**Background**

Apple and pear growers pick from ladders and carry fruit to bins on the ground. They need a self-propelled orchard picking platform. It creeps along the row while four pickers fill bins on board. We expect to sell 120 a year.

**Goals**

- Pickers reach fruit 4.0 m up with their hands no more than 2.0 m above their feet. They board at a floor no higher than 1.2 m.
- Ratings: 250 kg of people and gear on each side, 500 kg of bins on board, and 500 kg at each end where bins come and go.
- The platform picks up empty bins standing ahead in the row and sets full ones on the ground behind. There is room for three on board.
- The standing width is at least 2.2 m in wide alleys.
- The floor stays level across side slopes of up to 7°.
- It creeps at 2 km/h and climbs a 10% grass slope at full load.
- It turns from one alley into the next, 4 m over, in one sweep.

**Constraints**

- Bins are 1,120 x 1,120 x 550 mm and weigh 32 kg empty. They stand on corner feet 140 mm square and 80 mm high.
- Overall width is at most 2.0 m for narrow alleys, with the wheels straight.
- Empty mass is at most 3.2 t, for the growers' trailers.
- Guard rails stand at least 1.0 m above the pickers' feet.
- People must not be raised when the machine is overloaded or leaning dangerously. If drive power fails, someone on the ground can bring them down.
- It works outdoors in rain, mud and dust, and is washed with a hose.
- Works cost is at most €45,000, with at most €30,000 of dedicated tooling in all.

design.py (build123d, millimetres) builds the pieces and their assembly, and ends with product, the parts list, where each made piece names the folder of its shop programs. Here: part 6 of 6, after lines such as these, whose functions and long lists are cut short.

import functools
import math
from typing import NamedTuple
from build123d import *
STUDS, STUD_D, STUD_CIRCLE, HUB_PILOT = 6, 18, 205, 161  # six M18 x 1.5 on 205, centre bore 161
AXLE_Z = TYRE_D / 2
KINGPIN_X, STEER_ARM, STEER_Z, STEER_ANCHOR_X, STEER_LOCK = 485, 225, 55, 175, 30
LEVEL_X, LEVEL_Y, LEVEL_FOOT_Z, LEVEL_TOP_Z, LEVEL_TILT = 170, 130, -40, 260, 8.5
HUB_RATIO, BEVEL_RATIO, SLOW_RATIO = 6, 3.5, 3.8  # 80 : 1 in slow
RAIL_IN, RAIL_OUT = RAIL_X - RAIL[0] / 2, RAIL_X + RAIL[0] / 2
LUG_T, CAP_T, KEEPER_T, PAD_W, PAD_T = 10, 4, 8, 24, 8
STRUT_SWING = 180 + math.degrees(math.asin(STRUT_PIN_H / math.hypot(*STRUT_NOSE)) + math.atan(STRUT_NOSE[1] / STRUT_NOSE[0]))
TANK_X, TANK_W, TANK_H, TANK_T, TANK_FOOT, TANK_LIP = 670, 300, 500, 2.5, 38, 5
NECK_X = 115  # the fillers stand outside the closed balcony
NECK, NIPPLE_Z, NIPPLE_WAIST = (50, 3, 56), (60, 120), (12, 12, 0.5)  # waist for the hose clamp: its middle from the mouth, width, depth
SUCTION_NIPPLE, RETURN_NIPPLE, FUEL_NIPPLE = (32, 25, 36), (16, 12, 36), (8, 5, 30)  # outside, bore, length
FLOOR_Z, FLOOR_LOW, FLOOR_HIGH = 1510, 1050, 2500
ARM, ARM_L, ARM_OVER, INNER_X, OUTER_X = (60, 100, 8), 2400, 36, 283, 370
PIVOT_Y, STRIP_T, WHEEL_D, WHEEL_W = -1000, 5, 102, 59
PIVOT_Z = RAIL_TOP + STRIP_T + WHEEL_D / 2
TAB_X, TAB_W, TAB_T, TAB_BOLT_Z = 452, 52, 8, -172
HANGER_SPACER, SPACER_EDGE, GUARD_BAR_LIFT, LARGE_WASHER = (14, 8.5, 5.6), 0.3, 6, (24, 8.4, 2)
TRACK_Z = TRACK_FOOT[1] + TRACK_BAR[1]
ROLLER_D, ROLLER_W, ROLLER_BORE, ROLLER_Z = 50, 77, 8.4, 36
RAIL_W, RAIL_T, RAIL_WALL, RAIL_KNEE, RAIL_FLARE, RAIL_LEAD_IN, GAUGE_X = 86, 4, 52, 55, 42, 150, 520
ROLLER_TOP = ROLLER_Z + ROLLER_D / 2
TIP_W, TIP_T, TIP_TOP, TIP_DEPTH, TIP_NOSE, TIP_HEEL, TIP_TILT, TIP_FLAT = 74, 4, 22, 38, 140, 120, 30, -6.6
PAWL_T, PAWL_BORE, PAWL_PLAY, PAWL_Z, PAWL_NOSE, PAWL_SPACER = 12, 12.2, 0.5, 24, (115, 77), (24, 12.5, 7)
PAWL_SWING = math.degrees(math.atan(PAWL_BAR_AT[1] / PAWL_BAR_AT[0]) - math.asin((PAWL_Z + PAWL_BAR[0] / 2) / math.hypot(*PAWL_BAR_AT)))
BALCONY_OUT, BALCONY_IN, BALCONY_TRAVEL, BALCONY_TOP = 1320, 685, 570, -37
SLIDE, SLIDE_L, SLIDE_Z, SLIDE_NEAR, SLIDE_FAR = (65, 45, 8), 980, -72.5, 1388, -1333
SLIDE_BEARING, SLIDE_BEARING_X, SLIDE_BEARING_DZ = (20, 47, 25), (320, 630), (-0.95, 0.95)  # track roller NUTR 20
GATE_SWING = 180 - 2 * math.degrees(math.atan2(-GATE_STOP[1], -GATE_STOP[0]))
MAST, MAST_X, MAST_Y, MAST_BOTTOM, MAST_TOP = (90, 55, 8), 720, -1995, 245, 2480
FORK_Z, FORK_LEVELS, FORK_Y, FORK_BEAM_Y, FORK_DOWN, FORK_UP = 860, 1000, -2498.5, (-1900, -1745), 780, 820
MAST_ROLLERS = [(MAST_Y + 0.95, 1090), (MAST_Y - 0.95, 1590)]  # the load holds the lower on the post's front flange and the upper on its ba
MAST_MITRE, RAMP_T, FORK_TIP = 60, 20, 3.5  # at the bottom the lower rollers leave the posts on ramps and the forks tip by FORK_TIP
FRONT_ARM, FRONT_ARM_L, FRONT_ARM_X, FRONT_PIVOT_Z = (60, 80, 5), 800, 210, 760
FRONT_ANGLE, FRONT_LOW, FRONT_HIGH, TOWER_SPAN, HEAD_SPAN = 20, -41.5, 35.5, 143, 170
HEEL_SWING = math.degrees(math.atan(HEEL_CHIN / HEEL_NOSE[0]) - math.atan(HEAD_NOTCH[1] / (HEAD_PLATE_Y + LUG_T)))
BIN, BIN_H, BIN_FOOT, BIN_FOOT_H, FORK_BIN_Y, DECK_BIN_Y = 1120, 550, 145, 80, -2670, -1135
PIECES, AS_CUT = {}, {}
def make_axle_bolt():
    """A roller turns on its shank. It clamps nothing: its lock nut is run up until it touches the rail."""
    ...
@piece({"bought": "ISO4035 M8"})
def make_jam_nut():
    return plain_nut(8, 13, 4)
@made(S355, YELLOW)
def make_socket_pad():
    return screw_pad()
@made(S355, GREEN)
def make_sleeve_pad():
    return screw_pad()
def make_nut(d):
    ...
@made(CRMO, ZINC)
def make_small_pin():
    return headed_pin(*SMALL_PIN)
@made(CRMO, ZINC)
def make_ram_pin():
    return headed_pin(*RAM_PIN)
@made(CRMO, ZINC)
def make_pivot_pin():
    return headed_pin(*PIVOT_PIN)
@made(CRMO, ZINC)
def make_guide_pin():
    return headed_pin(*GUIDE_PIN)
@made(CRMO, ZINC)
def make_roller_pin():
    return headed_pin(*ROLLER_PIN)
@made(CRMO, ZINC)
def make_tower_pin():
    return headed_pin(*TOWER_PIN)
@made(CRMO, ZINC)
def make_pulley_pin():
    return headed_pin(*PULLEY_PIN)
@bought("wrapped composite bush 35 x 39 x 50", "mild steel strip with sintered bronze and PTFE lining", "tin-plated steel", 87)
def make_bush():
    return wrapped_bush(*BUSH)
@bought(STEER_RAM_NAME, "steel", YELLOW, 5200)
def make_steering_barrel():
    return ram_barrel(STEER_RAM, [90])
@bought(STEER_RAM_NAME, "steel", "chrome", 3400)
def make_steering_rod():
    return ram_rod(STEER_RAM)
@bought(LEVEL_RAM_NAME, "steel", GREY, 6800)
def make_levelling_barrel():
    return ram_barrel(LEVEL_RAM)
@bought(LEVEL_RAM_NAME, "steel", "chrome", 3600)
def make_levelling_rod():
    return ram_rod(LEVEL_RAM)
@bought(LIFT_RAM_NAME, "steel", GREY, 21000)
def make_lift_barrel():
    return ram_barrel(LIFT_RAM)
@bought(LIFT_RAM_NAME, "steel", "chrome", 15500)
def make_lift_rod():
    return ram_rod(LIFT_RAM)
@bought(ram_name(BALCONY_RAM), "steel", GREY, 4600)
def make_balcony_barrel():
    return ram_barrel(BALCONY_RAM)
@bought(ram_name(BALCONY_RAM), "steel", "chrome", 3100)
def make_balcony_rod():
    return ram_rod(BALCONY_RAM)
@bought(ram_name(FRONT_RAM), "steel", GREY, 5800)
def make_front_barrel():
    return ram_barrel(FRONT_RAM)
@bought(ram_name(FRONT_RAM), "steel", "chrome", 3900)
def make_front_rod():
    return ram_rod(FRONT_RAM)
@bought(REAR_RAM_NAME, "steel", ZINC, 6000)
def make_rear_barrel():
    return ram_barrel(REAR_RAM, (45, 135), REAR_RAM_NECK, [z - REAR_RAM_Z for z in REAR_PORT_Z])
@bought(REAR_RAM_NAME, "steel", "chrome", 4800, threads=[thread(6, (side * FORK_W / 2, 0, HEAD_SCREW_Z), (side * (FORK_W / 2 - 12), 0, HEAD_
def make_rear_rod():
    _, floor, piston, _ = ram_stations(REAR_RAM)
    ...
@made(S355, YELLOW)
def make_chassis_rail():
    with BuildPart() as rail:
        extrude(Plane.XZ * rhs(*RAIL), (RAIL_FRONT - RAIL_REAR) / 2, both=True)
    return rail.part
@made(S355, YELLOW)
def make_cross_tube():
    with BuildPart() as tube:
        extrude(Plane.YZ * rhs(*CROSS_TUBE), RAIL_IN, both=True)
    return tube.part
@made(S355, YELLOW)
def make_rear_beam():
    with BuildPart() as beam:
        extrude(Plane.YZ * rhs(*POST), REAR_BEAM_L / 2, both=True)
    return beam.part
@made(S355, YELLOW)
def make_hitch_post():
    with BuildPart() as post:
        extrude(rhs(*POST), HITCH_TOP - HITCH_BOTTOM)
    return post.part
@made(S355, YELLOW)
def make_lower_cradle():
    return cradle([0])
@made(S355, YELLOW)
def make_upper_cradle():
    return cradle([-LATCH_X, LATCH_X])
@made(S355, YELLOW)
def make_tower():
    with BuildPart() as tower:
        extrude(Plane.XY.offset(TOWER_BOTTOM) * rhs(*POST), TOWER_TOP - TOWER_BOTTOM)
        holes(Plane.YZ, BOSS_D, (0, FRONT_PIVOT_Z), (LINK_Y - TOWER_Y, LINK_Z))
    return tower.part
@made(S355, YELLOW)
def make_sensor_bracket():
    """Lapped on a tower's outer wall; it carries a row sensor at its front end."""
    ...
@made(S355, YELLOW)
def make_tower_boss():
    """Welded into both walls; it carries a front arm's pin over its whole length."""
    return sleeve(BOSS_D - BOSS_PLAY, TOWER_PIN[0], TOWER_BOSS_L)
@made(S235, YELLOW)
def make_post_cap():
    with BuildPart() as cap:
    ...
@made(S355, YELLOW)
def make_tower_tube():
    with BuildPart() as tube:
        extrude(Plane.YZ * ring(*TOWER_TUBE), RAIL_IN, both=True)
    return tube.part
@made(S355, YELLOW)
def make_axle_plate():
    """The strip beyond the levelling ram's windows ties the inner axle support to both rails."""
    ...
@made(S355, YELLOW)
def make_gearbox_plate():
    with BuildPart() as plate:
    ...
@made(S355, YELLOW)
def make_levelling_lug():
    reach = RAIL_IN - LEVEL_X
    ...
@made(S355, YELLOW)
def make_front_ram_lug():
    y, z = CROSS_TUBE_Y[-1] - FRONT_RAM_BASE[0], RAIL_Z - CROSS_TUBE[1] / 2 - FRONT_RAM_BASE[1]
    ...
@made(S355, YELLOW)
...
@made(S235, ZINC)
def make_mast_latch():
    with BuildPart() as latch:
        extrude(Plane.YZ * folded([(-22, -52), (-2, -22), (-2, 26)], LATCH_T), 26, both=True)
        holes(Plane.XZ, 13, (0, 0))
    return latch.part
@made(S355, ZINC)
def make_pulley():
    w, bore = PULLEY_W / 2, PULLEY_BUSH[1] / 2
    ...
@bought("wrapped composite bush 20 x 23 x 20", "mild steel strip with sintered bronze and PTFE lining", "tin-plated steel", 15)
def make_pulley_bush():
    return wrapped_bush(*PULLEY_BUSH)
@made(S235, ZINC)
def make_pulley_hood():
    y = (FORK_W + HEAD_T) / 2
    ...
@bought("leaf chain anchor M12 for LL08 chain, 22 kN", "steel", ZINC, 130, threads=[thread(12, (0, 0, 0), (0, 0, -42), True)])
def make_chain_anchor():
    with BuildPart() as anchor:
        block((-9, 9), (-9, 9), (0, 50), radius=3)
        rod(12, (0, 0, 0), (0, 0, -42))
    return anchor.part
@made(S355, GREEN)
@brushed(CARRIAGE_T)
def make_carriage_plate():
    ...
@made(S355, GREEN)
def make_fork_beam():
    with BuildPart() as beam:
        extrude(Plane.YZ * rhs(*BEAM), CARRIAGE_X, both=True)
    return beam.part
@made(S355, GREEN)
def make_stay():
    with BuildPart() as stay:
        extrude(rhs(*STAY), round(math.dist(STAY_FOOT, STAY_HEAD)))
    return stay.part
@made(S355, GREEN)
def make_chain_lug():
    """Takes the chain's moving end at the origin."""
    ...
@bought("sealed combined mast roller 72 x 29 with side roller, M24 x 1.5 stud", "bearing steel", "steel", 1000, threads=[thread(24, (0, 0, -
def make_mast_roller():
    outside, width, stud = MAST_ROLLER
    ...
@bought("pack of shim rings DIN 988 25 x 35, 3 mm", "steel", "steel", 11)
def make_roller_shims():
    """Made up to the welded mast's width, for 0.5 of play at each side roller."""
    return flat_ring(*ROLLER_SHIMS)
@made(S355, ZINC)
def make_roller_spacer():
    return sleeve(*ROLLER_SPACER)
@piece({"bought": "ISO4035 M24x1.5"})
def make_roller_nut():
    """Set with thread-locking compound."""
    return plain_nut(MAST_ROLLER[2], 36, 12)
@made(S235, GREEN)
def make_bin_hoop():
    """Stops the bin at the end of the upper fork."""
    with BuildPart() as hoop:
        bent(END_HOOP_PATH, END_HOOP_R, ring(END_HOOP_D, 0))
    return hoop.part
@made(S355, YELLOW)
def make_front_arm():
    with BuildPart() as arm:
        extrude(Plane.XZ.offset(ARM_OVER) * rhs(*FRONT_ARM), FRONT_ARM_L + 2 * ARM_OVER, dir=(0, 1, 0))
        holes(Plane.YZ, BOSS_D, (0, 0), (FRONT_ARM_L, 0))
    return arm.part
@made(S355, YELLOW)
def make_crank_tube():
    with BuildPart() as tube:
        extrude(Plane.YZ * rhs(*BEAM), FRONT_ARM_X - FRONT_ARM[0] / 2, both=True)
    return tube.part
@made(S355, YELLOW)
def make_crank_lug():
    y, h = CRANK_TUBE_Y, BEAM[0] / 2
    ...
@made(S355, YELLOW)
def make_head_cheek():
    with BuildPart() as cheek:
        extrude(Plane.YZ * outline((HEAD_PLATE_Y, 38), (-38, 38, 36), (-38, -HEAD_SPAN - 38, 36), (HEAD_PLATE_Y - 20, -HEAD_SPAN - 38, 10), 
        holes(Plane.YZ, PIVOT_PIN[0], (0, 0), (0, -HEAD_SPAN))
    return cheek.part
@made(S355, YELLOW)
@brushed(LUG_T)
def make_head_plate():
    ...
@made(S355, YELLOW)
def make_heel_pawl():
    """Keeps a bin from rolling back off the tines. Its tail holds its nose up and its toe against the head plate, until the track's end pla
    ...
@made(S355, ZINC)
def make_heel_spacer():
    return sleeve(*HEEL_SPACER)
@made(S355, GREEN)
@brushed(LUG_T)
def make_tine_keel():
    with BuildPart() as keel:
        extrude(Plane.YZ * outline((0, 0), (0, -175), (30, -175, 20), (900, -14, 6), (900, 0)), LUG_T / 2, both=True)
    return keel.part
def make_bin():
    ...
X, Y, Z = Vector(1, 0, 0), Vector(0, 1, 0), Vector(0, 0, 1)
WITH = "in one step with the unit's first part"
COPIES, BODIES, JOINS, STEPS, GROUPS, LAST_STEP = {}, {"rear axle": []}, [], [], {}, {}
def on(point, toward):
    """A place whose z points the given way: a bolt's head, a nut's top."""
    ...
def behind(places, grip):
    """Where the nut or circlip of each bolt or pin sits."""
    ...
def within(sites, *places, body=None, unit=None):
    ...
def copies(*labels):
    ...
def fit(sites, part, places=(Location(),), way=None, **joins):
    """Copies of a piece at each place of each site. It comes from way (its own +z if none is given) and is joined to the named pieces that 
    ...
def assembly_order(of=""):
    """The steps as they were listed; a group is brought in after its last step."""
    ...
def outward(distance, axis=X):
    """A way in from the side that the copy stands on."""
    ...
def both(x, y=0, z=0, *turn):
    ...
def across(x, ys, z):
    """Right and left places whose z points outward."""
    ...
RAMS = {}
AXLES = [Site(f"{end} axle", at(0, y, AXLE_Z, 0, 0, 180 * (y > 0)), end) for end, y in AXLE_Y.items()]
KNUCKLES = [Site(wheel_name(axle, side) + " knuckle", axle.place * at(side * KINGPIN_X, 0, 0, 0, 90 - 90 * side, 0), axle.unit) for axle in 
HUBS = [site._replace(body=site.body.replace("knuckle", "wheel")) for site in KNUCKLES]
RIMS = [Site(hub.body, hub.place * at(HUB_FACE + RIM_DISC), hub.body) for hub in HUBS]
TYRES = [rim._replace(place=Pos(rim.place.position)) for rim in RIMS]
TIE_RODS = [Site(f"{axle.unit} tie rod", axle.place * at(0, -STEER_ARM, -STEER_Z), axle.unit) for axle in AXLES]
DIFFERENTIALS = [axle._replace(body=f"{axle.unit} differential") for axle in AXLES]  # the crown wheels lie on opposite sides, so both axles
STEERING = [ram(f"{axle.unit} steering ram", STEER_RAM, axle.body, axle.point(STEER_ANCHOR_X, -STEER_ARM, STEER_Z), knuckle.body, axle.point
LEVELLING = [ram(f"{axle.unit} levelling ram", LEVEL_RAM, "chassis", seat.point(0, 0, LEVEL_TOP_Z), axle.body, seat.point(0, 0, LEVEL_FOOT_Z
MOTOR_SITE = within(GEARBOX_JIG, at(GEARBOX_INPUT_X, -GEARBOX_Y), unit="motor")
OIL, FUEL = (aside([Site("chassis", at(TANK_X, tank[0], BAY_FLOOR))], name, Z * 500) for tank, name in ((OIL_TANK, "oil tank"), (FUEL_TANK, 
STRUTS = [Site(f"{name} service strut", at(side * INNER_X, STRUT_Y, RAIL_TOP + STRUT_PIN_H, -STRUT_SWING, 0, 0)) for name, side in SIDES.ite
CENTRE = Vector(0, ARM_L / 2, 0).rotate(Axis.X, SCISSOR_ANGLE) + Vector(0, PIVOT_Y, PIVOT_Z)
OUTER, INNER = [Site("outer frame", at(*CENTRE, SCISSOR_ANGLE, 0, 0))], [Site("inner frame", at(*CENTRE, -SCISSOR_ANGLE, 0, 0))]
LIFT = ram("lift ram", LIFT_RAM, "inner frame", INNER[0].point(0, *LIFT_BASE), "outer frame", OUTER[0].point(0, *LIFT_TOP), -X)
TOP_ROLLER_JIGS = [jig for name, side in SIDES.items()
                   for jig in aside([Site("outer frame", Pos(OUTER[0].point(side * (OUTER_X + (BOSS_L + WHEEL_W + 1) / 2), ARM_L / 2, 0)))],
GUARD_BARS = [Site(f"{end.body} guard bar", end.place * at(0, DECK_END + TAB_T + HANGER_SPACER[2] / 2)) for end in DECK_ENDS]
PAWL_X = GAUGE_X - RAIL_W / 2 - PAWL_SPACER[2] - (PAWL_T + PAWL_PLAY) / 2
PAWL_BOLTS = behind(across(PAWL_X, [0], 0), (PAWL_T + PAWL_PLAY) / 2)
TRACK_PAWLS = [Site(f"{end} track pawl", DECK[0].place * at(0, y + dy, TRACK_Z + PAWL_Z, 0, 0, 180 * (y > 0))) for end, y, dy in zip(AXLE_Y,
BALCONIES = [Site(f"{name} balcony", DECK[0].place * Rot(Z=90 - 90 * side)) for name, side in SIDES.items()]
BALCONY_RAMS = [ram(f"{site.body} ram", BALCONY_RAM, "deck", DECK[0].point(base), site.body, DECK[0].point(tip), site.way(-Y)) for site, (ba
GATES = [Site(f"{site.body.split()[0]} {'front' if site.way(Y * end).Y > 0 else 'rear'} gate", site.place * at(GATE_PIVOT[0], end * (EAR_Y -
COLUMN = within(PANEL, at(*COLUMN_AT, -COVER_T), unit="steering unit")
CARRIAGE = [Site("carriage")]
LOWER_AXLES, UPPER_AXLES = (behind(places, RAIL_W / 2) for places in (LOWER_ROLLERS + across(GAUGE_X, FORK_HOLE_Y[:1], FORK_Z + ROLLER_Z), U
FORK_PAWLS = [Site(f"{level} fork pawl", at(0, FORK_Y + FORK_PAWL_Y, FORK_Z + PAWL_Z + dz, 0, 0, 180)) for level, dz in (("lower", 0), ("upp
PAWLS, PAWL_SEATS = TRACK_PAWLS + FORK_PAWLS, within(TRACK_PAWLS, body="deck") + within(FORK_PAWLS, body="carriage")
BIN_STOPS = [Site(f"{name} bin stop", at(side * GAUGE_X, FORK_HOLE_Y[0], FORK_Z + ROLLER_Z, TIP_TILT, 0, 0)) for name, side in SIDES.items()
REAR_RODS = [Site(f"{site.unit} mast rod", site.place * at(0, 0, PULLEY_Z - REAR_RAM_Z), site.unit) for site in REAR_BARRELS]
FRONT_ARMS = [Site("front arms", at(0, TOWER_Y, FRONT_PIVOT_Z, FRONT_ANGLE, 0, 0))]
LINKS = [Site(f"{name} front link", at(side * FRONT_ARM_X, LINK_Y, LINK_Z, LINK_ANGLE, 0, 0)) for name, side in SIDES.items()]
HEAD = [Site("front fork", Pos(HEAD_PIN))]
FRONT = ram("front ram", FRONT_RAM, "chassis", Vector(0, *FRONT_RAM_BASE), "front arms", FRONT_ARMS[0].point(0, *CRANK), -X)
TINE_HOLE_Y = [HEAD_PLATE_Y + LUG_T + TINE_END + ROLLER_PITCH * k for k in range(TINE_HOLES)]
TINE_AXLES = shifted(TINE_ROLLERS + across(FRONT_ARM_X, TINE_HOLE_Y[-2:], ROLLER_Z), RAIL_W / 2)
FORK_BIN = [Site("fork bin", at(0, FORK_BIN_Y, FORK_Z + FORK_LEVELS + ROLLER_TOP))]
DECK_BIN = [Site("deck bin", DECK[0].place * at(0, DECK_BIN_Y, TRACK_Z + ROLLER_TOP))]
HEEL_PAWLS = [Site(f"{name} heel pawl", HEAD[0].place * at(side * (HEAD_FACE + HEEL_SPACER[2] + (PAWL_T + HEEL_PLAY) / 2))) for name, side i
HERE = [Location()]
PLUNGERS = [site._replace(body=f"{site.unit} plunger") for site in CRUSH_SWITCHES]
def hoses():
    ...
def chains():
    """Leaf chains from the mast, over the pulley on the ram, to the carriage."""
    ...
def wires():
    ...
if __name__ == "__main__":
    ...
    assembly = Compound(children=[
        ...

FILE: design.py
        *fit(within(HEAD, *both(FRONT_ARM_X)), make_tip_washer(), behind(across(RAIL_W / 2 - RAIL_T, TINE_HOLE_Y[-2:], ROLLER_Z), 0), Z * 60),  # Tip washer
        *fit(CARRIAGE, make_axle_bolt(), LOWER_AXLES, outward(-130)),  # Axle bolt
        *fit(CARRIAGE, make_nut(8), behind(LOWER_AXLES, RAIL_W)),  # Nut M8
        *fit(CARRIAGE, make_axle_bolt(), UPPER_AXLES, outward(-130)),  # Axle bolt
        *fit(CARRIAGE, make_nut(8), behind(UPPER_AXLES, RAIL_W)),  # Nut M8
        *fit(PAWL_SEATS, make_pawl_spacer(), across(GAUGE_X - (RAIL_W + PAWL_SPACER[2]) / 2, [0], 0), Z * 100),  # Pawl spacer
        *fit(PAWL_SEATS, make_pawl_bolt(), PAWL_BOLTS),  # Pawl bolt
        *fit(PAWL_SEATS, make_nut(12), across(GAUGE_X + RAIL_W / 2, [0], 0), outward(30)),  # Nut M12
        *fit(HEAD, make_axle_bolt(), TINE_AXLES),  # Axle bolt
        *fit(HEAD, make_nut(8), behind(TINE_AXLES, RAIL_W)),  # Nut M8
        # ---- wheels and load
        *fit(RIMS, make_rim(), HERE, X * 450),  # Rim
        *fit(TYRES, make_tyre(), HERE, WITH),  # Tyre
        *fit(RIMS, make_wheel_nut(), [on((0, y, z), X) for y, z in STUD_PLACES], X * 40),  # Wheel nut
        *fit(FORK_BIN, make_bin(), HERE, Z * 300),  # Bin
        *fit(DECK_BIN, make_bin(), HERE, [Z * 70, Y * 1000, Z * 600]),  # Bin
    ])

    # ---- axes
    JOINTS, LOOPS = [], []

    def joint(name, kind, fixed, moves, point, axis, span=None, **more):
        JOINTS.append({"name": name, "type": kind, "on": fixed, "moves": moves, "at": list(Vector(point)), "axis": list(Vector(axis)), **({"range": list(span)} if span else {}), **more})

    def loop(first, second, point, axis, **more):
        LOOPS.append({"between": [first, second], "at": list(point), "axis": list(axis), **more})

    joint("rear levelling", "hinge", "rear axle", "chassis", AXLES[0].point(0, 0, 0), Y, (-LEVEL_TILT, LEVEL_TILT))
    joint("front levelling", "hinge", "chassis", "front axle", AXLES[1].point(0, 0, 0), -Y, (-LEVEL_TILT, LEVEL_TILT))
    for axle, tie, differential, (steered, follower) in zip(AXLES, TIE_RODS, DIFFERENTIALS, (KNUCKLES[:2], KNUCKLES[2:])):
        joint(f"{axle.unit} steering", "hinge", axle.body, steered.body, steered.point(0, 0, 0), Z, (-STEER_LOCK, STEER_LOCK))
        joint(follower.body, "hinge", axle.body, follower.body, follower.point(0, 0, 0), Z)
        joint(tie.body, "hinge", steered.body, tie.body, tie.point(-KINGPIN_X, 0, 0), Z)
        loop(tie.body, follower.body, tie.point(KINGPIN_X, 0, 0), Z)
        joint(differential.body, "hinge", axle.body, differential.body, axle.point(0, 0, 0), X)
    for knuckle, hub in zip(KNUCKLES, HUBS):
        joint(hub.body, "hinge", knuckle.body, hub.body, hub.point(HUB_FACE, 0, 0), -X)
    joint("driveline", "hinge", "chassis", "driveline", (0, 0, AXLE_Z), Y)
    joint("motor shaft", "hinge", "chassis", "motor shaft", MOTOR_SITE[0].point(0, 0, 0), Y)
    joint("deck lift", "hinge", "chassis", "outer frame", (OUTER_X, PIVOT_Y, PIVOT_Z), X, (SCISSOR_LOW - SCISSOR_ANGLE, SCISSOR_HIGH - SCISSOR_ANGLE))
    joint("scissor centre", "hinge", "outer frame", "inner frame", CENTRE, X)
    joint("deck pivot", "hinge", "inner frame", "deck", INNER[0].point(INNER_X, -ARM_L / 2, 0), X)
    loop("chassis", "inner frame", INNER[0].point(RAIL_OUT + KEEPER_T / 2, ARM_L / 2, 0), X, type="slot", along=list(Y))
    loop("deck", "outer frame", TOP_ROLLER_JIGS[0].point(0, 0, 0), X, type="slot", along=list(Y))
    for site in BALCONIES:
        joint(site.body, "slide", "deck", site.body, site.point(SLIDE_BEARING_X[1], SLIDE_NEAR, SLIDE_Z), site.way(X), (-BALCONY_TRAVEL, 0), after={"bin track": 400})  # closed, the gates reach over the track's ends, which the bin sensors must find free
    for gate in GATES:
        joint(gate.body, "hinge", gate.body.split()[0] + " balcony", gate.body, gate.point(0, 0, 0), gate.way(Y), (0, GATE_SWING))
    for bar, plunger in zip(GUARD_BARS, PLUNGERS):
        joint(bar.body, "slide", "deck", bar.body, bar.point(TAB_X, 0, TAB_BOLT_Z), Z, (0, GUARD_BAR_LIFT), holds_by="load")  # what it meets pushes it up, and it drops back
        joint(plunger.body, "slide", "deck", plunger.body, plunger.point(0, 0, PLUNGER_Z), Z, (0, GUARD_BAR_LIFT + 2))
    joint("steering wheel", "hinge", "deck", "steering wheel", COLUMN[0].point(0, 0, 0), COLUMN[0].way(Z))
    joint("rear lift", "turn-slide", "chassis", "carriage", (MAST_X - MAST[1] / 2, *MAST_ROLLERS[1]), Z, about=list(X), range={"slide": [-FORK_DOWN, FORK_UP], "turn": [0, FORK_TIP]})
    for site in REAR_RODS:
        joint(site.body, "slide", "chassis", site.body, site.point(0, 0, 0), Z, (-FORK_DOWN / 2, FORK_UP / 2))
    for site in BIN_STOPS:
        joint(site.body, "hinge", "carriage", site.body, site.point(0, 0, 0), X, (TIP_FLAT - TIP_TILT, 0))
    joint("front lift", "hinge", "chassis", "front arms", FRONT_ARMS[0].point(FRONT_ARM_X, 0, 0), X, (FRONT_LOW - FRONT_ANGLE, FRONT_HIGH - FRONT_ANGLE))
    joint("front fork", "hinge", "front arms", "front fork", HEAD[0].point(FRONT_ARM_X, 0, 0), X)
    for link in LINKS:
        joint(link.body, "hinge", "chassis", link.body, link.point(0, 0, 0), X)
        loop(link.body, "front fork", link.point(0, FRONT_ARM_L, 0), X)
    for pawl, seat in zip(PAWLS, PAWL_SEATS):
        joint(pawl.body, "hinge", seat.body, pawl.body, pawl.point(PAWL_X, 0, 0), pawl.way(-X), (0, PAWL_SWING), holds_by="hand")  # let go, it falls back to its stops

    for pawl in HEEL_PAWLS:
        joint(pawl.body, "hinge", "front fork", pawl.body, pawl.point(0, 0, 0), -X, (0, HEEL_SWING))
    for strut in STRUTS:
        joint(strut.body, "hinge", "chassis", strut.body, strut.point(0, 0, 0), X, (0, STRUT_SWING), after={"deck lift": 20})
    joint("bin track", "slide", "deck", "deck bin", DECK_BIN[0].point(0, 0, 0), Y, (-225, 2875), comes_out=True, lifts_off=True, holds_by="hand", after={pawl.body: PAWL_SWING for pawl in TRACK_PAWLS})  # it leaves the track only over a pawl that is held down
    feed_pawls = TRACK_PAWLS[0].body, FORK_PAWLS[1].body
    hand_over = {"bin track": 1200, "rear lift.slide": FLOOR_Z + TRACK_Z - FORK_Z - FORK_LEVELS, **dict.fromkeys(feed_pawls, PAWL_SWING)}  # upper fork level with the track, and the track free
    joint("bin feed", "slide", "carriage", "fork bin", FORK_BIN[0].point(0, 0, 0), Y, (0, 1880), comes_out=True, lifts_off=True, holds_by="hand", after=hand_over)
    for name, (size, base_body, base, tip_body, tip, axis) in RAMS.items():
        out = (tip - base).length - size[6]
        joint(name + " swing", "hinge", base_body, name + " barrel", base, axis)
        joint(name, "slide", name + " barrel", name + " rod", tip, (tip - base).normalized(), (-out, size[7] - out))
        loop(name + " rod", tip_body, tip, axis)

    def ram_drive(name, ram_name, peak, speed):
        """peak is what the ram gives at its relief valve's setting, rated at eight ninths of that. What brakes it is its holding valve"""
        return {"joint": name, "by": BODIES[ram_name + " barrel"] + BODIES[ram_name + " rod"], "rated": round(peak * 8 / 9, -2), "peak": peak, "speed": speed, "brake": True}

    product = {
        "name": "Self-propelled orchard picking platform with bin track",
        "yearly": 120,

        "pieces": PIECES,
        "bodies": BODIES,
        "joins": JOINS,
        "joints": JOINTS,
        "loops": LOOPS,
        "stops": [{"joint": site.body, "at": angle, "between": [BODIES[site.body][0], stop]} for site, stop in zip(GATES, copies("Gate spacer")) for angle in (0, GATE_SWING)]
        + [{"joint": site.body, "at": angle, "between": [name, rail]} for site, rail in zip(PAWLS, ("Track rail-2", "Track rail-3", "Fork rail-1", "Fork rail-3")) for angle, name in ((0, BODIES[site.body][-1]), (PAWL_SWING, BODIES[site.body][0]))]
        + [{"joint": site.body, "at": angle, "between": [BODIES[site.body][0], "Head plate-1"]} for site in HEEL_PAWLS for angle in (0, HEEL_SWING)]
        + [{"joint": site.body, "at": angle, "between": [BODIES[site.body][0], f"{rest}-{k + 1}"]} for k, site in enumerate(STRUTS) for angle, rest in ((0, "Chassis rail"), (STRUT_SWING, "Wear strip"))]
        + [{"joint": site.body, "at": angle, "between": [name, rail]} for site, rail in zip(BIN_STOPS, copies("Fork rail")) for angle, name in ((0, BODIES[site.body][0]), (TIP_FLAT - TIP_TILT, BODIES[site.body][1]))],
        "couples": [{"follows": "rear differential", "drive": "rear left wheel", "ratio": -HUB_RATIO, "between": ["Differential-1", "Hub-1"], "unit": True},
                    {"follows": "driveline", "drive": "rear differential", "ratio": BEVEL_RATIO, "between": ["Pinion-1", "Differential-1"], "unit": True},
                    {"follows": "front differential", "drive": "driveline", "ratio": 1 / BEVEL_RATIO, "between": ["Differential-2", "Pinion-2"], "unit": True},
                    {"follows": "motor shaft", "drive": "driveline", "ratio": -SLOW_RATIO, "between": ["Gearbox input-1", "Gearbox output-1"], "unit": True},
                    *[{"follows": hub.body, "drive": f"{hub.unit} differential", "ratio": -1 / HUB_RATIO, "between": [f"Hub-{k + 1}", f"Differential-{k // 2 + 1}"], "unit": True} for k, hub in enumerate(HUBS) if k],
                    *[{"follows": site.body, "drive": "rear lift.slide", "ratio": 0.5, "cable": True} for site in REAR_RODS]],
        "followers": [{"joint": plunger.body, "between": [BODIES[plunger.body][0], BODIES[bar.body][0]], "toward": -1} for bar, plunger in zip(GUARD_BARS, PLUNGERS)]
        + [{"joint": site.body, "between": [BODIES[site.body][0], plate, "Head plate-1"], "toward": -1} for site, plate in zip(HEEL_PAWLS, copies("Track end plate"))]
        + [{"joint": "rear lift.turn", "between": ["Mast roller-1", "Right post-1", "Tip ramp-1"], "toward": 1}],
        "rolls": {"along": list(Y), "wheels": [[hub.body, tyre] for hub, tyre in zip(HUBS, copies("Tyre"))], "driven_by": "rear left wheel"},
        "drives": [{"joint": "rear left wheel", "by": ["Drive motor-1", "Motor shaft-1"], "rated": 4400, "peak": 7000, "speed": 82, "brake": True},
                   *[ram_drive(f"{end} steering", f"{end} steering ram", 4400, 15) for end in ("rear", "front")],
                   *[ram_drive(f"{end} levelling", f"{end} levelling ram", 11000, 1) for end in ("rear", "front")],
                   ram_drive("deck lift", "lift ram", 79000, 2.6),
                   *[ram_drive(site.body, site.body + " ram", 2300, 100) for site in BALCONIES],
                   ram_drive("front lift", "front ram", 7100, 11),
                   {"joint": "rear lift.slide", "by": ["Rear barrel-1", "Rear rod-1"], "rated": 11000, "peak": 12500, "speed": 150, "brake": True}],
        "tools": [{"on": "Fork rail-1", "at": [0, FORK_BIN_Y, FORK_Z + ROLLER_TOP], "payload_kg": 500},
                  {"on": "Tine-1", "at": list(HEAD[0].point(0, 690, ROLLER_TOP)), "payload_kg": 500},
                  *[{"on": floor, "at": list(site.point(1000, 0, BALCONY_TOP)), "payload_kg": 250} for site, floor in zip(BALCONIES, copies("Balcony floor"))]],
        # Supply: 12 V from the 60 A alternator and the 70 Ah battery. Battery cables run through the isolator to the starter; minus is on the engine block.
        # The power pack's own harness and fuses serve its starter relay, glow plugs and senders, from the key switch and to the engine display.
        # The isolator's 30 A tap feeds the controller, fused at 25 A, whose minus goes to the battery. Every coil hangs on the board's 30 A stop relay.
        # The relay's coil, 0.1 A, is fed through the bay's and the console's stop buttons and the key switch, in series: opening one drops the pump to neutral,
        # lets the spring brake on, closes the valves and stops the engine. With every axis moving at once the relay carries 19 A.
        # Controller outputs, low side with a diode: pump forward and back 0.8 A, brake 1.5 A, engine run 1 A, slow and fast gear 2.3 A, buzzer (chassis trunk);
        # unloading valve and the sixteen coils of the sections, 1.5 A each, ramped (valve trunk). 5 V at 0.2 A for the processor, the lever and the rams' sensors.
        # Controller inputs: tilt of chassis and scissor, both row sensors, the strokes of both steering and both levelling rams, the lift ram's pressure and
        # both gear switches (chassis trunk); drive lever, eight toggles, both anti-crush switches and both bin sensors (deck trunk).
        # The mode toggle steps through front, four-wheel and row steering; the rear axle is held straight, follows the front one, or is moved by its own toggle.
        # Interlocks: gears change only at rest with the brake on, and fast only with the deck down. Over 5 degrees of tilt the deck won't rise, nor the raised
        # vehicle travel. Over 110% of the rated load, by pressure and scissor angle, the deck won't rise. It comes down with the buzzer on, waits 3 s at 1300,
        # and stops on an anti-crush switch. Beyond 3 degrees of levelling the deck stops at 1150 and the rear lock at 22 degrees, to leave the tyres room for mud.
        # In turn, levelling stops at 3 degrees while the deck is under 1150 or the rear lock over 22 degrees.
        # The balconies won't come in while a bin stands over a bin sensor.
        # Oil: the piston pump drives the motor in a closed loop at 250 bar, and both cases drain to the tank. The gear pump feeds the valve bank and the
        # steering unit at 180 bar; port reliefs hold the balconies to 30 bar and the rear lift to 100. The knob's cable opens the lift ram's lowering valve.
        # The two levelling rams lie in parallel behind one section's holding valves: together they set the roll, and oil passes between them as the axles twist.
        # A trunk is drawn as one cable with all its cores, and hoses without their end fittings
        "cables": hoses() + chains() + wires(),
        "order": assembly_order(),
        "show": [{"move": {"bin track": 1200, "rear lift.slide": -FORK_DOWN, **{site.body: TIP_FLAT - TIP_TILT for site in BIN_STOPS}, "front lift": -55}, "seconds": 1.2},
                 {"move": {"rear left wheel": 150, "front steering": 20, "rear steering": -20, "steering wheel": -680, "right balcony": -BALCONY_TRAVEL, "left balcony": -BALCONY_TRAVEL,
                           "rear lift.slide": 0, **{site.body: 0 for site in BIN_STOPS}, "front lift": 10}, "seconds": 1.4},
                 {"move": {"rear left wheel": 300, "front steering": 0, "rear steering": 0, "steering wheel": 0, "front levelling": 4, "rear levelling": 4, "deck lift": -6}, "seconds": 1.2},
                 {"move": {"front levelling": 0, "rear levelling": 0, "right balcony": 0, "left balcony": 0, "deck lift": 25, "rear lift.slide": 500}, "seconds": 1.6},
                 {"move": {"rear left wheel": 420, "deck lift": 0, "front lift": 0, **hand_over}, "seconds": 1.4},
                 {"move": {"bin feed": 1880}, "seconds": 1.2},
                 {"move": dict.fromkeys(feed_pawls, 0), "seconds": 0.3}],
        "carries": [*[{"on": [floor], "newtons": 2450} for floor in copies("Balcony floor")], {"on": copies("Fork rail")[:2], "newtons": 4900},
                    {"on": copies("Tine"), "newtons": 4900}, {"on": copies("Track rail"), "newtons": 4900}],
        "spec": {"grams": 2900000, "volts": 12, "mates": [["Rim-1", f"PCD {STUD_CIRCLE}"]],
                 # From each tank's neck to its outlet; beyond that the oil and fuel run in hoses and bought units
                 "flows": [{"of": fluid, "bar": 0.05, "in": list(tank.point(NECK_X, 0, TANK_H + 10)), "out": list(tank.point(3 - TANK_W / 2 - length, 0, NIPPLE_Z[0])), "bore": bore - 1}
                           for fluid, (tank,), (_, bore, length) in (("oil", OIL, SUCTION_NIPPLE), ("diesel fuel", FUEL, FUEL_NIPPLE))]},
    }
